Subject: X-ray manipulator for our test vaults

Dear colleagues,

Our research group radiographs thick welds and castings with a 6 MeV linear accelerator. We need a suspended pan-and-tilt manipulator that aims the accelerator's X-ray head, including the head itself. We build four a year, for our own vaults and those of partner laboratories.

It hangs from a crane beam whose top is 3.99 m above the floor. The beam may carry 2 t. A level X-ray beam must reach any height from 0.8 to 1.3 m. The head must tilt from 40 degrees up to straight down and pan 150 degrees to each side, always below 1 rpm, as people stand beside it. The machine must turn within a clear circle of 2.5 m, and its steelwork must stay 75 mm off the floor at every aim.

The operator aims, leaves and exposes. The aim must be visible on the workpiece beforehand and hold with the motors off. Leakage outside the useful beam must stay below 0.1 % of it. No beam may run with a cover open. Please allow for a later head that is 150 kg heavier.

The accelerating tube is chosen: a 120 mm pilot, four M8 screws on a 170 mm circle, a 99 mm target jacket, and a collimator with a 30 degree cone. Two 28 mm water hoses, a gas tube and the cables rise from a 130 mm floor duct about 1 m behind the machine. Their pull must not reach the connectors. The vaults are dry and have 400 V three-phase supply.

Our workshop machines, welds, cuts and folds sheet, and prints plastics. Regular suppliers cast, forge, mould, extrude, grind and coat, and stock the usual drive parts.

Kind regards,
Head of the radiography group

# The design

**What hangs from the beam**

1. **Loads.** I estimate 505 kg for the head and 633 kg for cradle, side slabs and shafts. With the 150 kg reserve that is 1,288 kg, or 6.3 kN at each end of the tilt axis. The mass budget is 1,415 kg with hoist and rigging.

2. **Two legs, not one arm.** A single arm of the same 120 x 6 mm tube would carry 12.6 kN at 620 mm, 7.8 kN m. Over the 860 mm up to the crossbeam that bends it by about 0.33 degrees, which throws a beam that points down almost 6 mm aside per metre. Two legs under a crossbeam share the load. The head's rear top corner sweeps a radius of 688 mm and the spindle nut hangs 803 mm above the axis, which leaves 115 mm.

3. **A hand chain hoist, not a telescopic column.** A column would resist twist, but it needs a rigid mount, and the crane beam offers only a place to hang from. A 5 t hoist with a load brake gives 800 mm of lift. A stop on the load chain ends it with the tilt axis at 700 mm. The skids' corners sweep 591 mm, which leaves 109 mm. With the head 45 degrees up, the lower end of the cradle's cable rail hangs 611 mm below the axis and leaves 89 mm.

**Turning something that hangs on chains**

4. **Pan joint.** A 70 mm spindle of 42CrMo4 hangs from the hook by a bail. The yoke rests on a roller thrust bearing above the spindle's pinned nut, and two bronze bushes take the tipping moment. The axis stands 25 mm right of the yoke's middle, because both drives pull the centre of gravity that way. The sleeve's hole leaves only 6.7 mm of crossbeam wall on each side, so a welded box of 15 and 12 mm plate carries the bending past it.

5. **Pan drive.** A 0.12 kW motor, a 600:1 double worm and an 18 to 90 tooth chain give 1,750 / 3,000 = 0.58 rpm. The clutch slips at 55 x 5 = 275 N m at the yoke; the drive is rated at 150 N m. The worm holds the joint without a brake.

6. **The price of chains.** Only the hoist's four falls react this drive. They stand 20 and 84 mm either side of the axis. Fully lowered they resist with about 13.5 kN x 0.00373 m² / 0.93 m = 54 N m per radian. A torque arm would have to telescope through the whole lift, so none is drawn yet and the twist is unsolved; I ramp the speed over 15 s, my estimate of its longest period.

**Tilting over a tonne with a small motor**

7. **Balance.** The axis runs near the centre of gravity. At 25 mm of error, 1,138 kg asks for 280 N m. Four slabs shield the sides and trim the cradle. One slab per side would have to be threaded over the shaft, so each side has a 110 mm and a 65 mm slab with the shaft between them. Set crosswise, they put 206 kg at each end and on each side. The head's bolts run in slots that let it slide 15 mm for trim.

8. **Drive.** A reducer directly on the shaft would have to give the full 750 N m peak. A 2:1 chain lets a 400 N m reducer do it. The 0.37 kW motor gives 2.0 N m; through 2,400:1 at 25 % efficiency that is 1,200 N m, so the inverter limits it to 750 and the clutch slips at 800. The speed is 0.73 rpm. A worm and a spring-applied brake hold it. People stand beside the chain, and open it could draw in fingers at the sprockets, so a fixed guard of sheet steel shuts it in. Its back is screwed to the ends of the switch arms, its cover comes off by two screws, and no gap is wider than 8 mm.

9. **Shafts.** Two separate 40 mm shafts leave the middle free for the head. At the clutch's limit the chain pulls 10 kN, 184 mm outside the last bearing: 1.85 kN m on a keyed section of 5,360 mm³ gives 345 MPa, or 365 MPa with torsion. Tempered 42CrMo4 yields at about 750. Each leg has two flange bearings; the worst sees about 26 kN against 90 kN static. The slabs pass the inner bearings with 34 mm to spare.

10. **Lock.** Taking off both rear slabs unbalances the cradle by 206 kg x 333 mm, or 670 N m. A 25 mm pin therefore locks the level cradle to the right leg, past clutch and chain.

**Stopping stray radiation inside a 540 mm head**

11. **Shield.** A bought lead sleeve, 63 mm thick round the target jacket, sits in two turned steel shells. Steel alone, thicker than lead by the ratio of densities, 1.44, would reach 51.5 + 63 x 1.44 + 10 mm of shell = 152 mm from the beam's axis, which runs only 143 mm above the head's base. The lead bridges the shells' joint, so no straight gap leads out. Registers with 0.1 mm of play line up shells, tube and collimator, and four tie rods make them one beam on two bulkheads.

12. **Aim and interlocks.** A laser ring outside the X-ray cone sends its spot along the beam by a foil mirror. Seven cover switches gate the beam.

**Nine lines that must follow three motions**

13. A mast leans back over the head and carries a saddle and a drop tube. Nine lines rise from floor coils and are tied to the drop tube, which takes the pull from the floor. The six for the head hang in a loop for tilting, then pass three clamps on a rail welded to the cradle, which takes their pull. Both axes turn less than a full turn, so no slip ring is needed.

**Making four a year**

- Yoke and cradle: sawn tube and laser-cut plate, MIG welded. No tooling pays at this number. Pivot seats and hub seats are bored after welding, which removes weld distortion.
- Slabs: flame cut, with a milled seat.
- Spindle, hubs, nut and shields: turned. Trunnion shafts: tempered bar, ground.
- Covers and guards: laser-cut sheet, folded or rolled, powder coated.
- Bought: hoist, bearings, seals, chains, sprockets, motors, reducers, brake, encoders, switches, clamps, lead sleeve and accelerator parts.

**Assembly and service**

1. Weld, bore and paint the yoke; press in bushes and top seal.
2. Fit pan drive and guard floor; lower the spindle through; fit bearing, nut and pin.
3. Lay on the pan chain and slide in the lid halves past the bail.
4. Bolt on the flange bearings.
5. Build the head, lower it into the cradle, bolt it down and cover it.
6. Raise the cradle between the legs and slide in the shafts from outside.
7. Fit cams, switches, tilt drive and the back of the tilt chain's guard, then sprockets, chain and guard cover; lock the cradle; add slabs in diagonal pairs.
8. Fit the mast and hang the machine; lay and clamp the lines, set the chain stop, draw the lock pin, balance the cradle and set the limits.

For service, the guard lid comes off while the machine hangs, and the connector plate lifts off without opening a door.

**Check against the brief**

- Four a year: met, without special tooling.
- Crane beam, 3.99 m and 2 t: met; 1,565 kg with the heavier head. My sum of parts runs about 5 % over budget: 1,415 x 1.05 + 150 = 1,636 kg, still inside 2 t.
- Beam height: met, 679 to 1,479 mm for 800 to 1,300.
- Tilt: met, 45 up and 90 down for 40 and 90.
- Pan: the joint gives 170 each way. Fully lowered, 19 N m of drag from the lines would twist the falls by the 20 degrees to spare, so this is to be tested.
- Below 1 rpm: met, 0.58 and 0.73.
- Turning circle: met, 2.21 m over the shaft ends, of 2.5 m.
- Floor clearance: met, 89 mm under the cable rail at 45 degrees up, against 75.
- Heavier head: shafts and bearings met, at 365 of 750 MPa and 26 of 90 kN; tilt torque to be tested when that head is balanced.
- Visible aim: the laser marks the beam's axis; whether its 1 mW shows well enough through the smoked port window is to be tested.
- Aim held with motors off: the joints hold; drift on the falls is to be tested.
- Leakage: to be tested by survey.
- Cover interlocks: each of the seven covers has its switch, all in series. The cabinet's side of that circuit isn't in the model yet; it must be drawn, then tried cover by cover.
- Line pull: met; three clamps hold the head's six lines ahead of their connectors, and ties on the drop tube hold the other three.
- Accelerating tube: met; 120 mm bore, four M8 on 170 mm, 103 mm of room for the 99 mm jacket, 30 degree collimator.
- Floor duct: met, the nine lines fill a fifth of its bore.
- 400 V three-phase: met, both motors are wound for it.

Weak spots that stay open: from full speed the pan ramp runs on 3.5 degrees/s x 15 s / 2 = 26 degrees, so final aiming is done at a tenth of the speed. An emergency stop leaves a swing, estimated at up to 8 degrees. At its end the lowered falls push with 54 x 0.14 = 7.5 N m. Fully raised they are only 0.13 m long and seven times as stiff: the swing shrinks, but its push grows to 7.5 x √7 = 20 N m, about 18 N at the shaft ends, so a hand can still hold it. On a snag the falls twist before the pan clutch slips, and no sensor sees that twist, so for now the laser spot decides. Before release the yoke needs a sensor that reads its heading against the crane beam and stops the drive on a snag, or a telescopic torque arm. Whether you can take the swing and run-on beside people is still to be asked.

design.py (build123d, millimetres) builds the pieces and their assembly, and ends with product, the parts list, where each made piece names the folder of its shop programs. Its other words: bodies: what moves as one, the first standing still; joins: how the copies of a body hold; joints: a tree, each at 0 in the pose drawn; after: joints that move first; holds_by: the pair that keeps a setting, or hand, or load; stops: copies that meet at the end of a range; couples: gears, screws, belts and cables; followers: pushed along until they touch; cables: drawn only; order: each copy with the way it comes from, and how far; show: about six seconds of the product at work; stands: false if it is held, hung or bolted down; mounted: what a wall, door or bench holds; yearly: how many are made in a year; spec: the ratings, loads, sizes and flows of such a product; drives: what moves each axis; tools: tool points with their payload; unit: two parts of one bought reducer or screw; tolerances: datums, sizes and fits that matter, by piece. Part 1 of 6:

FILE: design.py
"""Suspended linac radiography manipulator: a hoist-hung pan and tilt yoke with its X-ray head."""

import math
from typing import NamedTuple

from build123d import *


# ---------------------------------------------------------------- Axes
# Heights count from the tilt axis. Cradle and head have their own frame: x across, y rearward along the beam line, z up.
AXIS_Z = 1500  # tilt axis over the floor
PAN_X = 25  # the pan axis stands over the centre of gravity, which both drives pull to the right
TILT = 20
PAN_RANGE = 170
TILT_UP, TILT_DOWN = 45, 90
LIFT = 800  # a stop on the load chain ends it, with the cradle 80 or more over the floor at any tilt

# ---------------------------------------------------------------- Yoke
TUBE, TUBE_WALL, TUBE_R = 120, 6, 12  # EN 10219 square tube
YOKE_W = 1360
BEAM_TOP = 980
LEG_DROP = 200
CAP, CAP_T, CAP_R = 110, 6, 8
GUSSET, GUSSET_CUT, GUSSET_T, GUSSET_OUT, GUSSET_UP = 290, 160, 10, 8, 12
BOX_L, BOX_W, BOX_T, BOX_TOP = 500, 170, 15, 1012
BOX_SIDE_T = 12
DOUBLER_L, DOUBLER_H, DOUBLER_T = 236, 110, 6
SHELF_T = 20
PAN_SHELF_L, PAN_SHELF_W = 220, 170
BOX_SHELF_X, BOX_SHELF_L, BOX_SHELF_Y = -390, 210, (-80, 175)
PAD, PAD_T, PAD_R = 130, 20, 8
SHAFT_HOLE = 50
CHANNEL_W, CHANNEL_H, CHANNEL_WALL, CHANNEL_L = 100, 45, 6, 200
DRIVE_PLATE_H, DRIVE_PLATE_T, DRIVE_PLATE_Z = 220, 15, 320
DRIVE_PLATE_W, DRIVE_PLATE_Y = 250, 20
ARM_X, ARM_Z, ARM_T = (585, 863), (110, 128), 10
ARM_PAD_X, ARM_PAD_Z, ARM_TAB, ARM_SCREW_Z = (690, 785), (88, 165), (20, 20), (99, 119)  # the arms' ends carry the tilt chain's guard
LOOP_D, LOOP_W, LOOP_H, LOOP_R = 8, 72, 72, 16
LOOP_X, LOOP_Z = (-60, 325), (640, 500)
BEAM_BOTTOM = BEAM_TOP - TUBE
BEAM_Z = BEAM_TOP - TUBE / 2
LEG_X = (YOKE_W - TUBE) / 2
BOX_BOTTOM = BEAM_BOTTOM - BOX_T
BOX_SIDE_H = BOX_TOP - BOX_T - BEAM_BOTTOM

# ---------------------------------------------------------------- Pan joint
SPINDLE_D, RUNNING_FIT, PRESS_FIT = 70, 0.06, 0.09
BUSH_CLOSES, GREASE_GROOVE = 0.08, (4, 1.5)  # a bush's bore closes so far as it is pressed in
SLEEVE_D, SLEEVE_HEAD_D, SLEEVE_TOP, SLEEVE_BEVEL = 106, 135, 1100, 12
SLEEVE_HOLE = SLEEVE_D + 0.6
THRUST_D, THRUST_H, THRUST_WASHER, THRUST_Z = 95, 18, 5.25, 857  # 81114 roller thrust bearing
THRUST_BORE, THRUST_RELIEF, BACKING_H = 72, (97, 9), 20  # housing washer's bore; room round the shaft washer; the ring that backs it
BUSH_D, BUSH_L, BUSH_FLANGE_D, BUSH_FLANGE_T = 80, 54, 86, 4
TOP_SEAL = (70, 90, 10)  # DIN 3760: shaft, bore, width
NUT_SEAT_D, FELT_GROOVE_D, FELT, FELT_Z = 96, 90, 4, 847  # the nut backs the whole shaft washer and carries the lower seal
TOP_SEAT, LOW_SEAT = 1084, 900  # where the bushes' flanges stop
NIPPLE_Z = 1030  # clear of the sleeve's fillet weld
NUT_D, NUT_Z, NUT_H, NUT_RECESS = 145, 803, 40, (66, 22)
SPINDLE_THREAD, SPINDLE_PITCH, THREAD_Z = 64, 2, (826, 852)
SPINDLE_TAIL_D, SPINDLE_RELIEF = 58, (60.5, 6)
SPINDLE_HEAD_D, SPINDLE_HEAD_H = 90, 15
PIN_D, PIN_L, PIN_Z = 10, 140, 814
PAN_KEY, PAN_KEY_DEPTH, PAN_KEY_Z = (20, 12, 90), (7.5, 4.9), 1175  # DIN 6885
PAN_HUB_D, PAN_HUB_Z, PAN_HUB_TOP = 96, 1101, 1236
ANGLE_RING_D, ANGLE_RING_H, ANGLE_RING_Z = 102, 14, 1138
READ_HEAD, READ_GAP, READ_SCREWS = (36, 12, 24), 1, 24  # reads the yoke against the hub, behind the slip clutch
BRACKET_W, BRACKET_T, BRACKET_Z, BRACKET_SCREW_Z = 44, 10, 1062, 1076  # carries the read head on a flat of the sleeve
PAN_FLANGE_D, PAN_SPIGOT_D, PAN_SET_Z = 210, 168, 1125
WHEEL_Z, WHEEL_T, WHEEL_PCD, WHEEL_SCREWS = 1205, 6, 188, 6
WHEEL_WINDOWS, WHEEL_WINDOW_D, WHEEL_WINDOW_PCD = 6, 44, 280
DOG_R, DOG_W, DOG_H, DOG_SCREW_R = (106, 162), 16, 20, (120, 148)
DOG_CAM_R, DOG_CAM_W = 128, 36  # its wide end pushes the levers before its narrow end can meet the stop post
BAIL_D, BAIL_X, BAIL_LEAN, HOOK_WIRE = 16, 68, 15, 21
BAIL_R = HOOK_WIRE + BAIL_D / 2  # its bend wraps the hook's section, so that it cannot twist without lifting the load
BAIL_Z, BAIL_LEG, BAIL_THREAD = 1184, 84, 70
STOP_X, STOP_W, STOP_T, STOP_SHOULDER, STOP_NECK, STOP_TOP = -126, 52, 20, 1132, 24, 1198
PAN_SWITCH_Z, PAN_LEVER_X, SWITCH_T = 1112, -87, 30
LEVER_TRIP, LEVER_THROW = 20, 35  # a switch opens at 20 degrees
PAN_LEVER_Y = (STOP_T + SWITCH_T) / 2
BAIL_SLOPE = (BAIL_X - BAIL_R) / math.sin(math.radians(BAIL_LEAN))
BAIL_CROWN = BAIL_Z + BAIL_LEG + BAIL_SLOPE * math.cos(math.radians(BAIL_LEAN))  # middle of the top bend


class Chain(NamedTuple):
    """A roller chain to ISO 606 on its two sprockets."""

    pitch: float
    roller: float
    inside: float
    plate_h: float
    plate_t: float
    large: int
    small: int
    links: int
    centres: float


PAN_CHAIN = Chain(12.7, 8.51, 7.75, 11.8, 1.6, 90, 18, 108, 308)  # 08B-1
TILT_CHAIN = Chain(19.05, 12.07, 11.68, 16.1, 2.4, 26, 13, 52, 307)  # 12B-1
PAN_REDUCTION, TILT_REDUCTION, MOTOR_RPM = 600, 1200, 1750
PINION_X, PINION_Z, PINION_SHAFT = PAN_X + PAN_CHAIN.centres, 1186, 20
PINION_KEY = (6, 6, 32)
PAN_FOOT, PAN_FOOT_T = (110, 136), 12
PAN_MOTOR_AT, PAN_MOTOR_D, PAN_MOTOR_L, PAN_COWL = (482, -36, 1058), 84, 148, (87, 32)
ENCODER_D, ENCODER_H, ENCODER_SHAFT, ENCODER_PCD = 58, 24, 9, 46

# ---------------------------------------------------------------- Chain guard
GUARD_R, LOBE_R, GUARD_Z, GUARD_H, GUARD_T = 255, 105, 1168, 112, 2
GUARD_FLOOR_END, GUARD_NOTCH = 284, 18
GUARD_LID_HOLE, GUARD_FLOOR_HOLE, GUARD_FLOOR_T = 170, 104, 3
NOSE_D, NOSE_TOP, NOSE_PCD = 92, 1179, 72  # the pan reducer's output flange, which carries the lobe's floor
LOBE_FLOOR_START, LOBE_FLOOR_GAP = 246, 7  # the gap lets it slide with the reducer
POST_D, POST_X, POST_Y = 20, 124, 68
PILLAR_D, PILLARS_AT, LID_SEAM = 16, ((262, 29), (228, 90), (228, 155)), 1  # radius and angle under each half of the lid
RIM_GAP = 0.2
GUARD_LEAN = math.asin((GUARD_R - LOBE_R) / PAN_CHAIN.centres)
GUARD_STRAIGHT = PAN_CHAIN.centres * math.cos(GUARD_LEAN)
GUARD_NOTCH_AT = (GUARD_FLOOR_END - GUARD_R * math.sin(GUARD_LEAN)) / math.cos(GUARD_LEAN)  # along each straight
PILLAR_H = GUARD_H - GUARD_T - GUARD_FLOOR_T

# ---------------------------------------------------------------- Tilt joint
SHAFT_D, SHAFT_FIT, SHAFT_X, SHAFT_L = 40, 0.05, 284, 796
KEY, HUB_KEY_L, KEY_DEPTH = (12, 8, 50), 80, (5, 3.3)  # DIN 6885 B: two in the sprocket, a long one in each hub
BEARING_BOLTS, BEARING_FLANGE, BEARING_H, BEARING_RING_D = 102, 15, 51, 53  # flange unit of size 208
HUB_D, HUB_L, HUB_FLANGE_D, HUB_FLANGE_T, HUB_SPIGOT = 72, 56, 130, 18, (60, 26)
SEAT_D, SEAT_T, SEAT_FIT, CHEEK_HOLE = 136, 18, 0.04, 64  # both hub seats are faced and bored in line on the welded cradle
HUB_PCD, HUB_SCREWS, HUB_SET_Z = 102, 6, 34
HUB_PIN_D, HUB_PIN_L, HUB_PIN_Z = 8, 70, 39  # keeps the shaft in its hub
CAM_D, CAM_W, CAM_X = 58, 18, (773, 821)
TILT_SWITCH_X, TILT_SWITCH_Z, TILT_LEVER_Z, TILT_LEVER_L = 762, 128, 84, 63
TILT_LEVER_Y = (TUBE - SWITCH_T) / 2
CAM_SCREW_L, CAM_LEAD = 20, 11.5  # at the end of the range a cam has turned so far past its lever's pivot
CAM_TRIP = math.degrees(math.atan2(TILT_LEVER_Y, TILT_LEVER_Z)) + CAM_LEAD
BUFFER_D, BUFFER_H, BUFFER_STUD, BUFFER_X, BUFFER_Y = 50, 20, (10, 28), -505, 188  # the tilt's hard stops, on the left leg
WING_H, BUFFER_SEAT_T = 60, 20
STOP_LUG_X, STOP_LUG_Y = (-525, -360), (-99, -46)  # it meets a buffer 5 degrees past each end of the range
LOCK_D, LOCK_BAR, LOCK_L, LOCK_STROKE, LOCK_Z = 25, 40, 130, 65, -130  # a pin behind the right leg locks the level cradle, past clutch and chain
LOCK_NOSE, LOCK_KNOB_AT, LOCK_SLOT = (20, 8), 112, 9
LOCK_EYE_D, LOCK_EYE_T, LOCK_EYE_HOLE, LOCK_EYE_STEM = 60, 20, 29, 36
LOCK_Y = (TUBE + LOCK_BAR) / 2
CHAIN_X, SPROCKET_T = 905, 11
SPROCKET_HUB, DRIVE_SPROCKET_HUB, DRIVE_SHAFT = (85, 37), (54, 30), 35
DRIVE_KEY = (10, 8, 56)
TILT_FOOT, TILT_FOOT_T = (210, 130), 12
TILT_CENTRES, TILT_NOSE_X = 75, 855  # the reducer's worm stage is of size 75
TILT_MOTOR_AT, TILT_MOTOR_D, TILT_MOTOR_L, TILT_COWL = (793, TILT_CENTRES, 456), 120, 162, (128, 36)
BRAKE_D, BRAKE_H, BRAKE_Z, BRAKE_PCD, BRAKE_PLUG_H = 87, 36, 124, 72, 20
BRAKE_LEAD, ENCODER_LEAD, PAN_LEAD_Z = (-8, 37), (14, 18), 19  # where the leads enter the cowls
DRIVE_FACE_X = YOKE_W / 2 + CHANNEL_H + DRIVE_PLATE_T
TILT_GUARD = (105, 68, TILT_CHAIN.centres)  # the guard's radii round the two sprockets, and their distance
TILT_GUARD_POST, TILT_GUARD_POSTS_Z = (16, 60), (130, 225)  # the posts stand inside the chain's loop

# ---------------------------------------------------------------- Cradle
TRAY_W, TRAY_L, TRAY_T, TRAY_R, TRAY_Z = 584, 1090, 12, 24, -208
TRAY_RIM, CHEEK_TOP, STRAP_Z, STRAP_Y = -120, 115, 333, (-20, 120)
STRAP_POST_Y = (-20, 100)  # it leaves the covers' screws free
CHEEK = [(-200, TRAY_RIM), (-75, -20), (-75, 60), (STRAP_POST_Y[0], CHEEK_TOP), (STRAP_POST_Y[1], CHEEK_TOP), (STRAP_POST_Y[1], -40), (200, TRAY_RIM)]
STRAP_W, STRAP_T, STRAP_SCREW_Y = 590, 12, (5, 80)
STRAP_POST_X = (TRAY_W - TRAY_T) / 2
SKID_X, SKID_W, SKID_T = 186, 124, 20
TIE_W, TIE_T, TIE_Y = 100, 12, (-495, 0, 495)
FOOT_X, FOOT_Y, FOOT_SLOT_W = 222, (-420, 25, 470), 18
FOOT_SLIDE, SKID_NOTCH = 15, 42  # the head can slide rearward, for balance; its bolts lie sunk in the skids
SLAB_L, SLAB_H, SLAB_Y, SLAB_Z, SLAB_OUT = 405, 370, 333, -165, 455
SLAB_THICK, SLAB_THIN = 110, 65
SLAB_SCREW_X, SLAB_SCREW_Y, EYE_Y = 420, 150, 130
HUB_X = TRAY_W / 2 + SEAT_T
LEDGE_W, LEDGE_T, LEDGE_WINDOW = 155, 20, (45, 120, 32, -60)
TRACK_W, TRACK_T, TRACK_R, TRACK_Y, TRACK_Z = 70, 8, 115, 647, 335  # the middle line of the cable rail, behind the hoses
TRACK_NECK, TRACK_END = ((130, 190), (282, 330)), TRAY_Z + TRAY_T + TRAY_R  # it narrows to the strap post, and ends on the tray
CLAMP, CLAMP_SCREWS, CLAMP_SUNK, CLAMP_PAD = (30, 108, 56), 92, 6, 52
CLAMPS_AT = (((400, TRACK_Z), 0), ((TRACK_Y, 110), -90), ((TRACK_Y, TRACK_END + CLAMP_PAD / 2), -90))  # with the way that the lines run
LINES = {  # each line's diameter, and its place in the clamps: across the rail and over it
    "inlet hose": (28, -6, 39), "outlet hose": (28, 25, 39), "pulse": (24, -27, 14), "gas": (12, -5, 14), "head": (14, 12, 14), "signal": (10, 28, 14),
}
HORN_D, HORN_Y, HORN_Z = 10, 90, 312  # a rod behind the two leads carries them out over the right slabs
HORN_LEGS, HORN_BENDS = (14, 45, 115), ((20, 45), (40, -100))  # straights; radius and angle
CLIP_L, CLIPS_AT, CLIP_LEADS, LEAD_CABLE_D = 14, (15, 100), ((11, -2), (11, 12)), 8

# ---------------------------------------------------------------- X-ray head
HEAD_W, HEAD_FRONT, HEAD_SPLIT, HEAD_REAR = 540, -545, 121, 595
HEAD_BOTTOM, FRONT_TOP, REAR_TOP = -181, 326, 345
COVER_T, COVER_R, COVER_GAP = 2, 3, 1
BASE_T, FOOT_W, FOOT_T, FOOT_L = 12, 50, 20, 1000
FRAME_T, FRAME_W, RAIL = 12, 30, 20
FRAME_KNEE, SHACKLE_HOLE, SHACKLE_X, SHACKLE_DOWN = 60, 18, 215, 36  # the bare head hangs from a spreader by its end frames' corners
EDGE_SCREW, HOOD_SCREW_X, HOOD_SCREW_Z = 16, 200, (260, 200, -20)
DOOR_TOP = 230  # the hoods' right side lifts off below this
PORT_X, PORT_Z, PORT_D, WINDOW_D = -116, -21, 128, 102
RING_T, RING_PCD, RING_SCREWS = 6, 118, 12
PANE_D, PANE_T, GASKET_T, GASKET_SQUEEZE = 109, 2, 2, 0.4
PLATE_X, PLATE_Y, PLATE_L, PLATE_W, PLATE_T, PLATE_RIM = 88, -116, 346, 180, 6, 24
SIGNAL_X, GAS_X, PULSE_X, CONNECTOR_Y = 16, 63, 192, -120
HEAD_GLANDS_AT, STRIP_X, STRIP_SCREWS = ((109, CONNECTOR_Y), (58, -76), (SIGNAL_X, -76)), -34, 60
SIGNAL_FLANGE, SIGNAL_SCREWS, SIGNAL_HOLE = (28, 40), 30, 22  # bulkhead housing of size 3A
PULSE_FLANGE, PULSE_SCREWS, PULSE_HOLE, PULSE_HOOD = (56, 102), (42, 92), (48, 76), (56, 82)  # bulkhead housing and hood of size 32A
PLUG_AT, PLUG_D, PLUG_HOLE = (141, -342), 88, 76
INCLINOMETER_AT, INCLINOMETER = (-210, 168), (100, 46, 44)
WATER_Y, WATER_Z, WATER_X, WATER_HOLE = (-350, -305), -95, 330, 34
FAN_AT, FAN_SCREWS, VENT_AT = (110, 190), 105, (-130, -70)  # the outlet lies behind the transformer's earthed tank
VENT_SLOT, VENT_PITCH = (88, 2), 5  # too narrow for a 2.5 mm probe
COVER_SWITCH, COVER_SWITCH_GAP, COVER_SWITCH_SCREWS = (36, 26, 12), 2, 16
COVER_SWITCH_Y, PLATE_SWITCH_AT, PLATE_ARM_T = (-500, 560), (140, -150), 8
SHIELD_D, SHIELD_Y, SHIELD_SPIGOT_D = 250, (-465, -285, 15), 196
REGISTER_D, REGISTER_L, TUBE_PILOT_L, BEAM_FIT = 240, 8, 10, 0.1  # tube, both shields and collimator are piloted each in the next
LEAD_D, LEAD_Y, LEAD_FIT, JACKET_END = 229, (-425, -146), 1, -267
LEAD_BORE, LEAD_EYE_PCD = 103, 176  # the lead cannot reach the tube's jacket
SHIELD_BORE, JACKET_D, SHIELD_PCD, SLIP_FIT = 120, 99, 224, 0.3
BULKHEAD_T, BULKHEAD_R, BULKHEAD_SCREW_X, TUBE_PCD = 20, 25, 65, 170
TIE_ROD_L, TIE_ROD_SQUARE, DOWEL = 550, 200, (8, 24)  # four rods draw the shields together between the bulkheads
COLLIMATOR_D, COLLIMATOR_L, COLLIMATOR_FLANGE, COLLIMATOR_PCD = 100, 100, (136, 12), 118
CONE, CONE_THROAT = 30, 25
FEED_Y, GUIDE_X, GUIDE_Z, GUIDE_Y = 87, 140, 170, (124, 280)
GUIDE, GUIDE_FLANGE = (76, 38), (114, 76, 10)  # WR284
GUIDE_WALL, GUIDE_MITRES, GAS_Z, COUPLER_Z, BELLOWS_Z = 2, (48, 32), 0, 62, 118
GUIDE_SCREWS = [(u, j * v) for j in (-1, 1) for u, v in ((-48.6, 14.7), (-32.5, 29.4), (0, 29.4), (32.5, 29.4), (48.6, 14.7))]  # CPR284
TRANSFORMER_AT, TRANSFORMER = (GUIDE_X, 410), (190, 260, 204)
MAGNETRON_Y, STEM_D, STEM_L = 380, 48, 135  # the cathode's 45 kV pulse has 70 of air or more to panel, frame, tank and foot
BUSHING_Y, BUSHING_D, BUSHING_H = 510, 36, 75
GUN_SUPPLY_AT, GUN_SUPPLY = (-125, 430), (200, 230, 190)
CONTROLLER_AT, CONTROLLER = (125, -120), (150, 170, 130)
MANIFOLD_AT, MANIFOLD = (170, sum(WATER_Y) / 2), (130, 100, 95)
UNIT_FOOT, UNIT_FOOT_T = 22, 8
FOOT_Z = TRAY_Z + TRAY_T
BASE_TOP = FOOT_Z + FOOT_T + BASE_T
INNER_W = HEAD_W - 2 * COVER_T
BASE_Y = (HEAD_FRONT + 2 * COVER_T, HEAD_REAR - 2 * COVER_T)
FRAME_Y = (BASE_Y[0], HEAD_SPLIT - COVER_GAP - FRAME_T, HEAD_SPLIT + COVER_GAP, BASE_Y[1] - FRAME_T)  # front faces
BULKHEAD_Y = (SHIELD_Y[0] - BULKHEAD_T, SHIELD_Y[2])  # front faces

# ---------------------------------------------------------------- Junction box and hoist
JBOX, JBOX_WALL, JBOX_Y, JBOX_LID_T = (200, 104, 84), 4, 78, 6
BOARD, BOARD_T, BOARD_HOLES, BOARD_BOSS = (150, 76), 1.6, (140, 66), 8
BOARD_X, BOARD_Y = 8, -4
PLUGS = {  # the middle of each keyed header on the board
    "limits": (-45, 27), "inclinometer": (-17, 27), "brake": (-2, 27), "control": (38, 27), "radio": (-50, -6),
    "pan encoder": (-50, -27), "tilt encoder": (-20, -27), "pan angle": (7, -27), "signals": (42, -27),
}
YOKE_EARTH_AT, BOND_AT, HEAD_EARTH_AT = (-390, 140), (372, 112), ((150, 200), (110, 200))
LUG_T, LUG_L, JBOX_ROOF = 1, 22, 12
AERIAL_AT, AERIAL_H = (-322, 110), 120
HOOK_R, HOOK_NECK = 52, 1557
SHEAVE_X, SHEAVE_Z, SHEAVE_R, FALL_R = 52, 1665, 45, 32
IDLER_AT, TOP_HOOK_AT, TOP_HOOK_R = (-45, 1814), (8, 2030), 60
SLING_TOP, SLING_Y, SLING_WIRE = 2490, 105, 16
MAST_D, MAST_WALL, MAST_X, MAST_TOP = 34, 4, 345, 1710
MAST_Y, MAST_STUB, MAST_R, MAST_LEAN = (150, 800), 100, 100, 80  # it leans back until the cables clear the head
SOCKET_D, SOCKET_WALL, SOCKET_H, SOCKET_BOLT_Z = 45, 5, 80, 45
SADDLE_Z, SADDLE_R, SADDLE_W, SADDLE_BAR_Z = 1370, 90, 220, 1610
DROP_Y, DROP_END, DROP_LAP = 860, -330, 200  # the drop tube laps the mast and leads the lines past the head; lowered, it is 210 over the floor conduit
MAST_SLOPE = (MAST_Y[1] - MAST_Y[0] - 2 * MAST_R * (1 - math.cos(math.radians(MAST_LEAN)))) / math.sin(math.radians(MAST_LEAN))
MAST_UPRIGHT = MAST_TOP - BOX_TOP - MAST_STUB - 2 * MAST_R * math.sin(math.radians(MAST_LEAN)) - MAST_SLOPE * math.cos(math.radians(MAST_LEAN))
DROP_KNEE = DROP_Y - MAST_R * (1 + math.cos(math.radians(MAST_LEAN)))  # where its bend starts
DROP_KNEE_Z = BOX_TOP + MAST_STUB + (MAST_R * (1 - math.cos(math.radians(MAST_LEAN))) - MAST_D
    + (DROP_KNEE - MAST_Y[0]) * math.cos(math.radians(MAST_LEAN))) / math.sin(math.radians(MAST_LEAN))
DROP_L = DROP_KNEE_Z - MAST_R * math.sin(math.radians(MAST_LEAN)) - DROP_END
CONDUIT_AT, CONDUIT_D, CONDUIT_H = (206, 975), 130, 150
CHAIN_STOP, CHAIN_STOP_AT = (20, 44, 40), (290, 445, -1335)  # 3.2 m down the load chain's slack end: four times the lift

# ---------------------------------------------------------------- Holes
X, Y, Z = Vector(1, 0, 0), Vector(0, 1, 0), Vector(0, 0, 1)
ON_BASE = (Align.CENTER, Align.CENTER, Align.MIN)
PITCH = {3: 0.5, 4: 0.7, 5: 0.8, 6: 1, 8: 1.25, 10: 1.5, 12: 1.75, 14: 2, 16: 2}
CLEAR = {3: 3.4, 4: 4.5, 5: 5.5, 6: 6.6, 8: 9, 10: 11, 12: 13.5, 14: 15.5, 16: 17.5}
WIDE = {5: 6.6, 6: 7.5, 8: 10}  # in covers that meet welded or folded pieces
CLINCH_HOLE = 6.4
G_HALF = (20.96, 1.814)  # G1/2 pipe thread


class Bore(NamedTuple):
    """A drilled hole: its mouth, the way in, size and depth. With a pitch it is tapped so deep."""

    at: Vector
    way: Vector
    d: float
    deep: float
    pitch: float = 0
    blind: bool = False

    @property
    def core(self):
        return round((self.d - self.pitch) * 10 + 0.01) / 10

    @property
    def drill_depth(self):
        return self.deep + math.ceil(3 * self.pitch) * self.blind


def tapped(spots, way, size, deep, blind=False, pitch=None):
    return [Bore(Vector(spot), way, size, deep, pitch or PITCH[size], blind) for spot in spots]


def drilled(spots, way, size, deep):
    return [Bore(Vector(spot), way, size, deep) for spot in spots]


def corners(length, width, z=0, about=(0, 0)):
    return [(about[0] + i * length / 2, about[1] + j * width / 2, z) for i in (-1, 1) for j in (-1, 1)]


def polar(radius, angle, z=0, about=(0, 0)):
    return (about[0] + radius * math.cos(math.radians(angle)), about[1] + radius * math.sin(math.radians(angle)), z)


def bolt_circle(diameter, count, z=0, start=0, about=(0, 0)):
    return [polar(diameter / 2, start + k * 360 / count, z, about) for k in range(count)]


def unit_feet(size, z=0, about=(0, 0)):
    """The four screws in the foot flanges of a boxed unit in the head."""
    return corners(size[0] / 2, size[1] + UNIT_FOOT, z, about)


def panel_screws(top):
    """Eight screws round the edge of an end panel, as x and height."""
    x, high, low = HEAD_W / 2 - EDGE_SCREW, top - EDGE_SCREW, BASE_TOP - BASE_T / 2
    return [(i * x, z) for z in (high, (high + low) / 2, low) for i in (-1, 0, 1) if i or z in (high, low)]


def frame_face_holes(top):
    return tapped([(x, z, FRAME_T) for x, z in panel_screws(top) if z > BASE_TOP], -Z, 5, FRAME_T)


def frame_edge_holes(top):
    holes = tapped([(i * HOOD_SCREW_X, top - COVER_T, FRAME_T / 2) for i in (-1, 1)], -Y, 5, 10, True)
    for i in (-1, 1):
        holes += tapped([(i * INNER_W / 2, z, FRAME_T / 2) for z in HOOD_SCREW_Z], -i * X, 5, 10, True)
    return holes


def slab_eye_holes(thickness):
    return tapped([(i * EYE_Y, SLAB_H, thickness / 2) for i in (-1, 1)], -Y, 8, 16, True)


def slab_screw_holes():
    return tapped([(i * SLAB_SCREW_Y, 0, SLAB_OUT - SLAB_SCREW_X) for i in (-1, 1)], Y, 16, 28, True)


PAD_HOLES = tapped(corners(BEARING_BOLTS, BEARING_BOLTS, PAD_T), -Z, 14, PAD_T)
PAN_SHELF_HOLES = tapped(corners(*PAN_FOOT, SHELF_T, (PINION_X, 0)), -Z, 10, SHELF_T)
BOND_HOLE = tapped([(*BOND_AT, 0)], Z, 6, SHELF_T)
BUFFER_HOLE = tapped([(BUFFER_X, 0, 0)], Z, BUFFER_STUD[0], BUFFER_SEAT_T)
JBOX_SCREWS = corners(120, 50, SHELF_T, (BOX_SHELF_X - 20, JBOX_Y + JBOX[2] / 2))
BOX_SHELF_HOLES = drilled(JBOX_SCREWS, -Z, CLEAR[6], SHELF_T)
SHELF_EARTH_HOLE = tapped([(*YOKE_EARTH_AT, 0)], Z, 6, SHELF_T)
AERIAL_HOLE = tapped([(*AERIAL_AT, SHELF_T)], -Z, 12, SHELF_T)
DRIVE_PLATE_HOLES = tapped(corners(*TILT_FOOT, DRIVE_PLATE_T), -Z, 12, DRIVE_PLATE_T)
ARM_HOLES = drilled([(TILT_SWITCH_X + i * 12, TILT_SWITCH_Z + 24, ARM_T) for i in (-1, 1)], -Z, CLEAR[5], ARM_T)
ARM_END_HOLES = tapped([(ARM_X[1], z, ARM_T / 2) for z in ARM_SCREW_Z], -X, 5, 12, True)
TILT_GUARD_POST_HOLE = tapped([(0, 0, TILT_GUARD_POST[1])], -Z, 5, 12, True)
STOP_HOLES = tapped(corners(38, 22, STOP_T, (STOP_X, PAN_SWITCH_Z)), -Z, 5, STOP_T)
SOCKET_HOLE = drilled([(SOCKET_D / 2, 0, SOCKET_BOLT_Z)], -X, CLEAR[8], SOCKET_D)
POST_HOLE = tapped([(0, 0, GUARD_Z - BOX_TOP)], -Z, 8, 16, True)
PILLAR_HOLES = tapped([(0, 0, 0)], Z, 6, 14, True) + tapped([(0, 0, PILLAR_H)], -Z, 6, 14, True)
NIPPLE_HOLE = tapped([(0, SLEEVE_HEAD_D / 2, NIPPLE_Z - BOX_BOTTOM)], -Y, 8, 10, True, 1)
GREASE_WAY = drilled([(0, SLEEVE_HEAD_D / 2, NIPPLE_Z - BOX_BOTTOM)], -Y, 4, (SLEEVE_HEAD_D - BUSH_D) / 2 + 1)
SLEEVE_FLAT = ANGLE_RING_D / 2 + READ_GAP + READ_HEAD[1]
SLEEVE_FLAT_HOLES = tapped([(i * READ_SCREWS / 2, SLEEVE_FLAT, BRACKET_SCREW_Z - BOX_BOTTOM) for i in (-1, 1)], -Y, 5, 12, True)
READ_HEAD_Z = ANGLE_RING_Z + ANGLE_RING_H / 2
BRACKET_HOLES = [hole for z, size in ((BRACKET_SCREW_Z, 5), (READ_HEAD_Z, 4))
    for hole in drilled([(i * READ_SCREWS / 2, z, BRACKET_T) for i in (-1, 1)], -Z, CLEAR[size], BRACKET_T)]
SPINDLE_PIN_HOLE = drilled([(SPINDLE_TAIL_D / 2, 0, PIN_Z - NUT_Z)], -X, PIN_D, SPINDLE_TAIL_D)
NUT_PIN_HOLES = [hole for i in (-1, 1) for hole in drilled([(i * NUT_D / 2, 0, PIN_Z - NUT_Z)], -i * X, PIN_D, (NUT_D - NUT_RECESS[0]) / 2 + 1)]
WHEEL_HOLES = tapped(bolt_circle(WHEEL_PCD, WHEEL_SCREWS, WHEEL_Z + WHEEL_T - PAN_HUB_Z, 30), Z, 8, PAN_HUB_TOP - WHEEL_Z - WHEEL_T)
BAIL_HOLES = drilled(bolt_circle(2 * BAIL_X, 2, PAN_HUB_TOP - PAN_HUB_Z), -Z, CLEAR[16], PAN_HUB_TOP - WHEEL_Z)
PAN_SET_HOLE = tapped([(0, PAN_HUB_D / 2, PAN_SET_Z - PAN_HUB_Z)], -Y, 10, (PAN_HUB_D - SPINDLE_D) / 2 + 1)
DOG_HOLES = tapped([(r, 0, DOG_H) for r in DOG_SCREW_R], -Z, 8, DOG_H)
HUB_HOLES = drilled(bolt_circle(HUB_PCD, HUB_SCREWS, HUB_FLANGE_T, 30), -Z, CLEAR[12], HUB_FLANGE_T)
HUB_SET_HOLE = tapped([(HUB_D / 2, 0, HUB_SET_Z)], -X, 10, (HUB_D - SHAFT_D) / 2 - KEY_DEPTH[1])
HUB_PIN_HOLES = [hole for j in (-1, 1) for hole in drilled([(0, j * HUB_D / 2, HUB_PIN_Z)], -j * Y, HUB_PIN_D, (HUB_D - SHAFT_D) / 2 + 1)]
SHAFT_PIN_HOLE = drilled([(0, SHAFT_D / 2, HUB_X + HUB_PIN_Z - SHAFT_X)], -Y, HUB_PIN_D, SHAFT_D)
CAM_HOLE = tapped([(CAM_D / 2, 0, 0)], -X, 8, (CAM_D - SHAFT_D) / 2 + 1)
SEAT_HOLES = tapped(bolt_circle(HUB_PCD, HUB_SCREWS, SEAT_T, 30), -Z, 12, SEAT_T)
LOCK_PIN_D = LOCK_D - SLIP_FIT
LOCK_BORE = drilled([(0, 0, 0)], Z, LOCK_D, LOCK_L)
LOCK_PIN_HOLE = tapped([(LOCK_PIN_D / 2, 0, LOCK_KNOB_AT)], -X, 8, LOCK_PIN_D)
TRACK_HOLES = tapped([polar(j * CLAMP_SCREWS / 2, angle + 90, TRACK_T, spot) for spot, angle in CLAMPS_AT for j in (-1, 1)], -Z, 6, TRACK_T)
STRAP_POST_HOLES = tapped([(y, STRAP_Z, TRAY_T / 2) for y in STRAP_SCREW_Y], -Y, 6, 12, True)
STRAP_HOLES = drilled([(x, y, STRAP_T) for x in (-STRAP_POST_X, STRAP_POST_X) for y in STRAP_SCREW_Y], -Z, CLEAR[6], STRAP_T)
FOOT_HOLES = tapped([(0, y, 0) for y in FOOT_Y], Z, 16, FOOT_T)
UNITS = ((TRANSFORMER, TRANSFORMER_AT), (GUN_SUPPLY, GUN_SUPPLY_AT), (CONTROLLER, CONTROLLER_AT), (MANIFOLD, MANIFOLD_AT))
BASE_UNIT_HOLES = tapped([spot for size, at in UNITS for spot in unit_feet(size, BASE_T, at)], -Z, 8, BASE_T)
BASE_EARTH_HOLES = tapped([(*spot, BASE_T) for spot in HEAD_EARTH_AT], -Z, 6, BASE_T)
COVERS_AT = [((150, BASE_Y[0]), -Y), *[((INNER_W / 2, y), X) for y in COVER_SWITCH_Y], ((10, BASE_Y[1]), Y),
    *[((-INNER_W / 2, y), -X) for y in COVER_SWITCH_Y[::-1]]]  # where a switch faces each panel, door and hood
COVER_SWITCHES_AT = [(Vector(*spot, BASE_T) - out * (COVER_SWITCH[0] / 2 + COVER_SWITCH_GAP), out) for spot, out in COVERS_AT]
BASE_SWITCH_HOLES = tapped([spot + out.cross(Z) * (i * COVER_SWITCH_SCREWS / 2) for spot, out in COVER_SWITCHES_AT for i in (-1, 1)], -Z, 4, BASE_T)
PLATE_SWITCH_Z = FRONT_TOP - COVER_SWITCH_GAP - COVER_SWITCH[0] / 2
PLATE_ARM_HOLES = tapped([(PLATE_SWITCH_AT[0] + i * COVER_SWITCH_SCREWS / 2, PLATE_SWITCH_Z, PLATE_ARM_T) for i in (-1, 1)], -Z, 4, PLATE_ARM_T)
BASE_PANEL_HOLES = [hole for y, way in zip(BASE_Y, (Y, -Y)) for hole in tapped([(x, y, BASE_T / 2) for x, z in panel_screws(FRONT_TOP) if z < BASE_TOP], way, 5, 10,
    True)]
BASE_BULKHEAD_SCREWS = [(PORT_X + i * BULKHEAD_SCREW_X, y + BULKHEAD_T / 2) for y in BULKHEAD_Y for i in (-1, 1)]
BULKHEAD_FOOT_HOLES = tapped([(i * BULKHEAD_SCREW_X, BASE_TOP - PORT_Z, BULKHEAD_T / 2) for i in (-1, 1)], Y, 10, 20, True)
BULKHEAD_EYE_HOLES = tapped([(i * BULKHEAD_SCREW_X, SHIELD_D / 2, BULKHEAD_T / 2) for i in (-1, 1)], -Y, 10, 20, True)  # for eye bolts, to lift the shield
BULKHEAD_DOWEL_HOLE = [Bore(Vector(0, BASE_TOP - PORT_Z, BULKHEAD_T / 2), Y, DOWEL[0], DOWEL[1] - BASE_T + 3, blind=True)]
BASE_DOWEL_HOLES = drilled([(PORT_X, y + BULKHEAD_T / 2, 0) for y in BULKHEAD_Y], Z, DOWEL[0], BASE_T)
TIE_RODS_AT = corners(TIE_ROD_SQUARE, TIE_ROD_SQUARE, BULKHEAD_T)
BULKHEAD_HOLES = drilled(bolt_circle(SHIELD_PCD, 4, BULKHEAD_T, 45) + TIE_RODS_AT, -Z, CLEAR[12], BULKHEAD_T)
SHIELD_HOLES = tapped(bolt_circle(SHIELD_PCD, 4, start=45), Z, 12, 24, True)
SHIELD_END_HOLES = tapped(bolt_circle(TUBE_PCD, 4, -BULKHEAD_T, 45), Z, 8, 20, True)
COLLIMATOR_SEAT_HOLES = tapped(bolt_circle(COLLIMATOR_PCD, 3, -BULKHEAD_T, 90), Z, 8, 16, True)
COLLIMATOR_HOLES = drilled(bolt_circle(COLLIMATOR_PCD, 3, -COLLIMATOR_FLANGE[1], 90), Z, CLEAR[8], COLLIMATOR_FLANGE[1])
RING_HOLES = tapped(bolt_circle(RING_PCD, RING_SCREWS), Z, 3, RING_T)
PLATE_SCREWS = [(PLATE_X + i * (PLATE_L - PLATE_RIM) / 2, PLATE_Y + j * (PLATE_W - PLATE_RIM) / 2) for i in (-1, 0, 1) for j in (-1, 1)]
INCLINOMETER_SCREWS = [(INCLINOMETER_AT[0] + i * 30, INCLINOMETER_AT[1] + INCLINOMETER[1] / 2 + 9) for i in (-1, 1)]
SIGNAL_HOLES = tapped([(SIGNAL_X, CONNECTOR_Y + j * SIGNAL_SCREWS / 2, PLATE_T) for j in (-1, 1)], -Z, 3, PLATE_T)
PULSE_HOLES = tapped(corners(*PULSE_SCREWS, PLATE_T, (PULSE_X, PLATE_Y)), -Z, 4, PLATE_T)
HEAD_GLAND_HOLES = tapped([(*spot, PLATE_T) for spot in HEAD_GLANDS_AT], -Z, 20, PLATE_T, pitch=1.5)
GAS_HOLE = tapped([(GAS_X, CONNECTOR_Y, PLATE_T)], -Z, 20, PLATE_T, pitch=1.5)
STRIP_HOLES = tapped([(STRIP_X, PLATE_Y + j * STRIP_SCREWS / 2, 0) for j in (-1, 1)], Z, 3, PLATE_T)

# Tapped holes of bought units
RING_SET_HOLES = [hole for angle in (90, 210) for hole in tapped([polar(BEARING_RING_D / 2, angle, BEARING_H - 7)], Vector(polar(-1, angle)), 8,
    (BEARING_RING_D - SHAFT_D) / 2 + 1)]
SPROCKET_SET_HOLE = tapped([(SPROCKET_HUB[0] / 2, 0, 18)], -X, 10, (SPROCKET_HUB[0] - SHAFT_D) / 2 - KEY_DEPTH[1])
DRIVE_SET_HOLE = tapped([(DRIVE_SPROCKET_HUB[0] / 2, 0, 18)], -X, 6, 9)
NOSE_HOLES = tapped(bolt_circle(NOSE_PCD, 4, NOSE_TOP, 45, (PINION_X, 0)), -Z, 6, 12)
PINION_SET_HOLE = tapped([(26, 0, 10)], -X, 6, 14)
READ_HEAD_HOLES = tapped([(i * READ_SCREWS / 2, SLEEVE_FLAT, READ_HEAD_Z) for i in (-1, 1)], -Y, 4, 9)
PAN_MOTOR_HOLES = tapped(bolt_circle(65, 4, 0, 45), Z, 5, 10)  # IEC 56 B14
TILT_MOTOR_HOLES = tapped(bolt_circle(100, 4, 0, 45), Z, 6, 12)  # IEC B14, FT100
PAN_ENCODER_HOLES = tapped(bolt_circle(ENCODER_PCD, 2, PAN_MOTOR_L), -Z, 3, 9)
PAN_COWL_HOLES = tapped(bolt_circle(PAN_MOTOR_D - 12, 2, PAN_MOTOR_L), -Z, 4, 16)
BRAKE_HOLES = tapped(bolt_circle(BRAKE_PCD, 3, BRAKE_Z, 30), -Z, 4, 11)
TILT_ENCODER_HOLES = tapped(bolt_circle(ENCODER_PCD, 2, BRAKE_H), -Z, 3, 9)
TILT_COWL_HOLES = tapped(bolt_circle(TILT_MOTOR_D - 12, 2, TILT_MOTOR_L), -Z, 4, 16)
JBOX_TOP_HOLES = tapped([(BOX_SHELF_X - x, JBOX[1] / 2, y - JBOX_Y) for x, y, _ in JBOX_SCREWS], -Y, 6, 12)
JBOX_LID_HOLES = tapped(corners(JBOX[0] - 14, JBOX[1] - 14, JBOX[2]), -Z, 4, 17)
JBOX_BOARD_HOLES = tapped(corners(*BOARD_HOLES, JBOX_WALL + BOARD_BOSS, (BOARD_X, BOARD_Y)), -Z, 3, BOARD_BOSS)
JBOX_GLAND_HOLES = tapped([(-JBOX[0] / 2, y, z) for y in (-26, 18) for z in (65, 27)], X, 20, JBOX_WALL, pitch=1.5)
JBOX_GLAND_HOLES += tapped([(JBOX[0] / 2, 0, 58)], -X, 20, JBOX_WALL, pitch=1.5)
FEED_X = 116  # the tube's waveguide flange from its axis
FEED_HOLES = tapped([(FEED_X, FEED_Y + y, z) for z, y in GUIDE_SCREWS], -X, 6, GUIDE_FLANGE[2])
WAVEGUIDE_HOLES = tapped([(GUIDE_X + x, GUIDE_Y[0], GUIDE_Z + z) for x, z in GUIDE_SCREWS], -Y, 6, GUIDE_FLANGE[2])
LOAD_HOLES = tapped([(x, sum(GUIDE_Y) / 2 + y, 70) for x, y in GUIDE_SCREWS], -Z, 6, GUIDE_FLANGE[2])
MAGNETRON_HOLES = tapped([(x, GUIDE_Y[1], z) for x, z in GUIDE_SCREWS], Y, 6, GUIDE_FLANGE[2])
TRANSFORMER_HOLES = tapped(corners(166, 150, TRANSFORMER[2], (0, MAGNETRON_Y - TRANSFORMER_AT[1])), -Z, 8, 14)
LEAD_EYE_HOLES = tapped(bolt_circle(LEAD_EYE_PCD, 2, LEAD_Y[1] - LEAD_Y[0]), -Z, 12, 24)
WATER_HOLES = tapped([(HEAD_W / 2 - 8 - MANIFOLD_AT[0], y - MANIFOLD_AT[1], WATER_Z - BASE_TOP) for y in WATER_Y], -X, G_HALF[0], 16, pitch=G_HALF[1])
LASER_HOLES = tapped([(i * 14, 66, 34) for i in (-1, 1)], -Z, 4, 10)
FAN_HOLES = tapped(corners(FAN_SCREWS, FAN_SCREWS), Z, 4, 12)


# ---------------------------------------------------------------- Features
def cut_holes(holes):
    for hole in holes:
        with Locations(Plane(hole.at, z_dir=hole.way)):
            Cylinder(hole.d / 2, hole.deep, align=ON_BASE, mode=Mode.SUBTRACT)
            if hole.blind:
                Cylinder(hole.core / 2, hole.drill_depth, align=ON_BASE, mode=Mode.SUBTRACT)
                with Locations((0, 0, hole.drill_depth)):
                    Cone(hole.core / 2, 0, 0.3 * hole.core, align=ON_BASE, mode=Mode.SUBTRACT)


def block(x, y, z, mode=Mode.ADD):
    """A box between two values on each axis."""
    with Locations((sum(x) / 2, sum(y) / 2, sum(z) / 2)):
        Box(abs(x[1] - x[0]), abs(y[1] - y[0]), abs(z[1] - z[0]), mode=mode)


def boss(at, way, diameter, length, mode=Mode.ADD):
    with Locations(Plane(Vector(at), z_dir=way)):
        Cylinder(diameter / 2, length, align=ON_BASE, mode=mode)


def both(size):
    return (-size / 2, size / 2)


def round_holes(spots, diameter):
    with Locations(*[spot[:2] for spot in spots]):
        Circle(diameter / 2, mode=Mode.SUBTRACT)


def half_section(*outlines):
    """The section of a turned piece about Z, from lines of (diameter, z)."""
    with BuildSketch(Plane.XZ) as section:
        Polygon(*[(d / 2, z) for outline in outlines for d, z in outline], align=None)
    return section.sketch


def keyway(width, reach, z):
    block((0, reach), both(width), z, Mode.SUBTRACT)


def pitch_radius(chain, teeth):
    return chain.pitch / 2 / math.sin(math.pi / teeth)


def sprocket_outline(chain, teeth, phase=0):
    """Teeth to ISO 606: a roller seat, and flanks struck from the next seat. A seat lies at phase."""
    radius, step, seat = pitch_radius(chain, teeth), 360 / teeth, 0.51 * chain.roller + 0.05
    following = Vector(polar(radius, step))
    chord = (following - Vector(radius, 0)).normalized()
    rise = [following - chord.rotate(Axis.Z, swing) * (chain.pitch - seat) for swing in (0, 13, 26)]
    fall = [Vector(p.X, -p.Y).rotate(Axis.Z, step) for p in rise[::-1]]
    with BuildLine(mode=Mode.PRIVATE) as tooth:
        ThreePointArc(*rise)
        Line(rise[2], fall[0])
        ThreePointArc(*fall)
        ThreePointArc(fall[2], polar(radius - seat, step), rise[0].rotate(Axis.Z, step))
    return Face(Wire([edge.rotate(Axis.Z, phase + k * step) for k in range(teeth) for edge in tooth.edges()]))


def guard_outline(inset=0, large=GUARD_R, small=LOBE_R, centres=PAN_CHAIN.centres):
    """A chain guard seen along its sprockets' axes: the wheel's circle and the lobe, joined by tangents."""
    lean = math.degrees(math.asin((large - small) / centres))
    wheel = [polar(large - inset, angle) for angle in (90 - lean, 180, 270 + lean)]
    lobe = [polar(small - inset, angle, about=(centres, 0)) for angle in (lean - 90, 0, 90 - lean)]
    with BuildSketch() as outline:
        with BuildLine():
            ThreePointArc(*wheel)
            Line(wheel[2], lobe[0])
            ThreePointArc(*lobe)
            Line(lobe[2], wheel[0])
        make_face()
    return outline.sketch


def channel_section(width, height, wall, radius):
    """A folded U, open toward +y, the outside of its floor on y = 0."""
    with BuildSketch() as section:
        with Locations((0, height)):
            RectangleRounded(width, 2 * height, radius + wall)
            RectangleRounded(width - 2 * wall, 2 * (height - wall), radius, mode=Mode.SUBTRACT)
            Rectangle(width, height, align=(Align.CENTER, Align.MIN), mode=Mode.SUBTRACT)
    return section.sketch


# ---------------------------------------------------------------- Yoke
def make_crossbeam():
    with BuildPart() as beam:
        with BuildSketch(Plane.YZ):
            RectangleRounded(TUBE, TUBE, TUBE_R)
            RectangleRounded(TUBE - 2 * TUBE_WALL, TUBE - 2 * TUBE_WALL, TUBE_R - TUBE_WALL, mode=Mode.SUBTRACT)
        extrude(amount=YOKE_W / 2, both=True)
        with Locations((PAN_X, 0)):
            Hole(SLEEVE_HOLE / 2)
    return beam.part


def make_leg():
    """Lies along X, its origin on the tilt axis."""
    with BuildPart() as leg:
        with BuildSketch(Plane.YZ.offset(CAP_T - LEG_DROP)):
            RectangleRounded(TUBE, TUBE, TUBE_R)
            RectangleRounded(TUBE - 2 * TUBE_WALL, TUBE - 2 * TUBE_WALL, TUBE_R - TUBE_WALL, mode=Mode.SUBTRACT)
        extrude(amount=BEAM_BOTTOM + LEG_DROP - CAP_T)
        Hole(SHAFT_HOLE / 2)
    return leg.part


def make_tube_cap():
    with BuildPart() as cap:
        with BuildSketch():
            RectangleRounded(CAP, CAP, CAP_R)
        extrude(amount=CAP_T)
    return cap.part

def make_gusset():
    """Its origin is the yoke's outer corner."""
    with BuildPart() as gusset:
        with BuildSketch():
            Polygon((0, 0), (-GUSSET, 0), (-GUSSET, GUSSET_CUT - GUSSET), (GUSSET_CUT - GUSSET, -GUSSET), (0, -GUSSET), align=None)
        extrude(amount=GUSSET_T / 2, both=True)
    return gusset.part


def make_box_plate():
    with BuildPart() as plate:
        with BuildSketch():
            RectangleRounded(BOX_L, BOX_W, 3)
            round_holes([(PAN_X, 0)], SLEEVE_HOLE)
        extrude(amount=BOX_T)
    return plate.part


def make_box_side():
    with BuildPart() as side:
        Box(BOX_L, BOX_SIDE_H, BOX_SIDE_T, align=ON_BASE)
    return side.part


def make_doubler():
    with BuildPart() as doubler:
        with BuildSketch():
            RectangleRounded(DOUBLER_L, DOUBLER_H, 5)
        extrude(amount=DOUBLER_T)
    return doubler.part


def make_pan_drive_shelf():
    with BuildPart() as shelf:
        block((BOX_L / 2, BOX_L / 2 + PAN_SHELF_L), both(PAN_SHELF_W), (0, SHELF_T))
        block((MAST_X - SOCKET_D, MAST_X + SOCKET_D), (0, MAST_Y[0] + SOCKET_D), (0, SHELF_T))
        cut_holes(PAN_SHELF_HOLES + BOND_HOLE)
    return shelf.part


def make_junction_box_shelf():
    with BuildPart() as shelf:
        with BuildSketch():
            with Locations((BOX_SHELF_X, sum(BOX_SHELF_Y) / 2)):
                RectangleRounded(BOX_SHELF_L, BOX_SHELF_Y[1] - BOX_SHELF_Y[0], 5)
        extrude(amount=SHELF_T)
        cut_holes(BOX_SHELF_HOLES + AERIAL_HOLE + SHELF_EARTH_HOLE)
    return shelf.part


def make_bearing_pad():
    with BuildPart() as pad:
        with BuildSketch():
            RectangleRounded(PAD, PAD, PAD_R)
            Circle(SHAFT_HOLE / 2, mode=Mode.SUBTRACT)
        extrude(amount=PAD_T)
        cut_holes(PAD_HOLES)
    return pad.part


def make_stop_pad():
    """The left leg's inner bearing pad, with a wing for each tilt buffer"""
    with BuildPart() as pad:
        add(make_bearing_pad())
        for i in (-1, 1):
            block((i * PAD / 2, i * (BUFFER_Y + BUFFER_D / 2)), both(WING_H), (0, PAD_T))
    return pad.part


def make_buffer_seat():
    with BuildPart() as seat:
        block((TUBE / 2 + PAD_T - LEG_X, BUFFER_X + BUFFER_D / 2), both(BUFFER_D), (0, BUFFER_SEAT_T))
        cut_holes(BUFFER_HOLE)
    return seat.part


def make_drive_channel():
    with BuildPart() as channel:
        with BuildSketch():
            Rectangle(CHANNEL_W, CHANNEL_H, align=(Align.CENTER, Align.MIN))
            with Locations((0, CHANNEL_WALL)):
                Rectangle(CHANNEL_W - 2 * CHANNEL_WALL, CHANNEL_H, align=(Align.CENTER, Align.MIN), mode=Mode.SUBTRACT)
        extrude(amount=CHANNEL_L / 2, both=True)
    return channel.part


def make_drive_plate():
    with BuildPart() as plate:
        with BuildSketch():
            RectangleRounded(DRIVE_PLATE_W, DRIVE_PLATE_H, 8)
        extrude(amount=DRIVE_PLATE_T)
        cut_holes(DRIVE_PLATE_HOLES)
    return plate.part


def make_switch_arm():
    with BuildPart() as arm:
        block(ARM_X, ARM_Z, (0, ARM_T))
        block(ARM_PAD_X, ARM_PAD_Z, (0, ARM_T))
        block((ARM_X[1] - ARM_TAB[0], ARM_X[1]), (ARM_Z[0] - ARM_TAB[1], ARM_Z[0]), (0, ARM_T))
        cut_holes(ARM_HOLES + ARM_END_HOLES)
    return arm.part


def make_cable_loop():
    with BuildPart() as loop:
        with BuildLine(Plane.XZ) as path:
            FilletPolyline((-LOOP_W / 2, 0), (-LOOP_W / 2, LOOP_H), (LOOP_W / 2, LOOP_H), (LOOP_W / 2, 0), radius=LOOP_R)
        with BuildSketch():
            with Locations((-LOOP_W / 2, 0)):
                Circle(LOOP_D / 2)
        sweep(path=path.line)
    return loop.part


def make_mast_socket():
    with BuildPart() as socket:
        Cylinder(SOCKET_D / 2, SOCKET_H, align=ON_BASE)
        Hole(SOCKET_D / 2 - SOCKET_WALL)
        cut_holes(SOCKET_HOLE)
    return socket.part


def make_cable_mast():
    """Carries the cable saddle behind the head."""
    corner, reach = MAST_R * math.tan(math.radians(MAST_LEAN / 2)), MAST_Y[1] - MAST_Y[0]
    with BuildPart() as mast:
        with BuildLine(Plane.YZ) as path:
            FilletPolyline((0, 0), (0, MAST_STUB + corner), (reach, MAST_TOP - BOX_TOP - MAST_UPRIGHT - corner), (reach, MAST_TOP - BOX_TOP), radius=MAST_R)
        with BuildSketch():
            Circle(MAST_D / 2)
            Circle(MAST_D / 2 - MAST_WALL, mode=Mode.SUBTRACT)
        sweep(path=path.line)
        cut_holes(SOCKET_HOLE)
    return mast.part


def make_drop_tube():
    """The lines from the floor are tied along it, so that they trail under the head as it pans. Its origin is its lower end."""
    lean = math.radians(MAST_LEAN)
    corner = MAST_R / math.tan(lean / 2)
    knee, lap = DROP_L + corner, corner + DROP_LAP
    with BuildPart() as tube:
        with BuildLine(Plane.YZ) as path:
            FilletPolyline((0, 0), (0, knee), (-lap * math.sin(lean), knee - lap * math.cos(lean)), radius=MAST_R)
        with BuildSketch():
            Circle(MAST_D / 2)
            Circle(MAST_D / 2 - MAST_WALL, mode=Mode.SUBTRACT)
        sweep(path=path.line)
    return tube.part


def make_stop_post():
    """Carries both pan limit switches; its tip is the hard stop inside the guard."""
    with BuildPart() as post:
        block((STOP_X - STOP_W / 2, STOP_X + STOP_W / 2), (BOX_TOP, STOP_SHOULDER), (0, STOP_T))
        block((STOP_X - STOP_NECK / 2, STOP_X + STOP_NECK / 2), (STOP_SHOULDER, STOP_TOP), (0, STOP_T))
        cut_holes(STOP_HOLES)
    return post.part


# ---------------------------------------------------------------- Pan joint
SLEEVE_L = SLEEVE_TOP - BOX_BOTTOM
SLEEVE_OUTSIDE = [(SLEEVE_D - 2, 0), (SLEEVE_D, 1), (SLEEVE_D, BOX_TOP - BOX_BOTTOM), (SLEEVE_HEAD_D, BOX_TOP - BOX_BOTTOM), (SLEEVE_HEAD_D, SLEEVE_L - SLEEVE_BEVEL),
    (SLEEVE_HEAD_D - 2 * SLEEVE_BEVEL, SLEEVE_L)]
SLEEVE_TOP_BORE = [(TOP_SEAL[1] + 2, SLEEVE_L), (TOP_SEAL[1], SLEEVE_L - 1), (TOP_SEAL[1], TOP_SEAT - BOX_BOTTOM), (BUSH_D + 2, TOP_SEAT - BOX_BOTTOM),
    (BUSH_D, TOP_SEAT - BOX_BOTTOM - 1)]
BEARING_SEAT = (THRUST_Z + THRUST_RELIEF[1] - BOX_BOTTOM, THRUST_Z + THRUST_H + BACKING_H - BOX_BOTTOM)
SLEEVE_LOW_BORE = [(THRUST_RELIEF[0] + 2, 0), (THRUST_RELIEF[0], 1), (THRUST_RELIEF[0], BEARING_SEAT[0] - 1), (THRUST_D, BEARING_SEAT[0]), (THRUST_D, BEARING_SEAT[1]),
    (BUSH_FLANGE_D + 1, BEARING_SEAT[1]), (BUSH_FLANGE_D + 1, LOW_SEAT - BOX_BOTTOM), (BUSH_D + 2, LOW_SEAT - BOX_BOTTOM), (BUSH_D, LOW_SEAT - BOX_BOTTOM + 1)]


def make_pivot_sleeve():
    with BuildPart() as sleeve:
        revolve(half_section(SLEEVE_OUTSIDE, SLEEVE_TOP_BORE, SLEEVE_LOW_BORE[::-1]), Axis.Z)
        block(both(SLEEVE_HEAD_D), (SLEEVE_FLAT, SLEEVE_HEAD_D), (BRACKET_Z - BOX_BOTTOM, SLEEVE_L), Mode.SUBTRACT)
        cut_holes(NIPPLE_HOLE + GREASE_WAY + SLEEVE_FLAT_HOLES)
    return sleeve.part


def make_angle_bracket():
    """It stands on the shoulder of the sleeve's flat. One face lies on the flat and carries the read head, so the flat alone sets the air gap."""
    with BuildPart() as bracket:
        with BuildSketch():
            with Locations((0, BRACKET_Z)):
                RectangleRounded(BRACKET_W, READ_HEAD_Z + READ_HEAD[2] / 2 - BRACKET_Z, 3, align=(Align.CENTER, Align.MIN))
        extrude(amount=BRACKET_T)
        cut_holes(BRACKET_HOLES)
    return bracket.part


BACKING_D = THRUST_D - RUNNING_FIT
BACKING_OUTSIDE = [(BACKING_D, 0), (BACKING_D, BACKING_H - 0.5), (BACKING_D - 1, BACKING_H)]


def make_backing_ring():
    """Backs the thrust bearing's housing washer over its whole face, and bridges the lower bush's flange."""
    with BuildPart() as ring:
        revolve(half_section(BACKING_OUTSIDE, [(THRUST_BORE, BACKING_H), (THRUST_BORE, 0)]), Axis.Z)
    return ring.part


BUSH_OUTSIDE = [(BUSH_FLANGE_D, -BUSH_FLANGE_T), (BUSH_FLANGE_D, 0), (BUSH_D + PRESS_FIT, 0), (BUSH_D + PRESS_FIT, BUSH_L - BUSH_FLANGE_T - 2),
    (BUSH_D - 1, BUSH_L - BUSH_FLANGE_T)]
BUSH_BORE_D = SPINDLE_D + BUSH_CLOSES
BUSH_BORE = [(SPINDLE_D + 2, BUSH_L - BUSH_FLANGE_T), (BUSH_BORE_D, BUSH_L - BUSH_FLANGE_T - 1), (BUSH_BORE_D, 1 - BUSH_FLANGE_T), (SPINDLE_D + 2, -BUSH_FLANGE_T)]


def make_pivot_bush():
    """Its groove leads grease on to the thrust bearing; the lower seal is of felt, and lets the old grease pass."""
    with BuildPart() as bush:
        revolve(half_section(BUSH_OUTSIDE, BUSH_BORE), Axis.Z)
        keyway(GREASE_GROOVE[0], SPINDLE_D / 2 + GREASE_GROOVE[1], (-BUSH_FLANGE_T, BUSH_L))
    return bush.part


JOURNAL_D = SPINDLE_D - RUNNING_FIT
SPINDLE_L = PAN_HUB_TOP + SPINDLE_HEAD_H - NUT_Z
SPINDLE_THREAD_Z = (THREAD_Z[0] - NUT_Z, THREAD_Z[1] - NUT_Z)
JOURNAL_Z = (SPINDLE_THREAD_Z[1] + SPINDLE_RELIEF[1], PAN_HUB_TOP - NUT_Z)
SPINDLE_TAIL = [(SPINDLE_TAIL_D - 2, 0), (SPINDLE_TAIL_D, 1), (SPINDLE_TAIL_D, SPINDLE_THREAD_Z[0] - 1.5), (SPINDLE_THREAD - 3, SPINDLE_THREAD_Z[0] - 1.5),
    (SPINDLE_THREAD, SPINDLE_THREAD_Z[0])]
SPINDLE_GROOVE = [(SPINDLE_THREAD, SPINDLE_THREAD_Z[1]), (SPINDLE_RELIEF[0], SPINDLE_THREAD_Z[1]), (SPINDLE_RELIEF[0], JOURNAL_Z[0])]
SPINDLE_JOURNAL = [(JOURNAL_D - 2, JOURNAL_Z[0]), (JOURNAL_D, JOURNAL_Z[0] + 1), (JOURNAL_D, JOURNAL_Z[1]), (SPINDLE_HEAD_D, JOURNAL_Z[1])]
SPINDLE_HEAD = [(SPINDLE_HEAD_D, SPINDLE_L - 1), (SPINDLE_HEAD_D - 2, SPINDLE_L)]
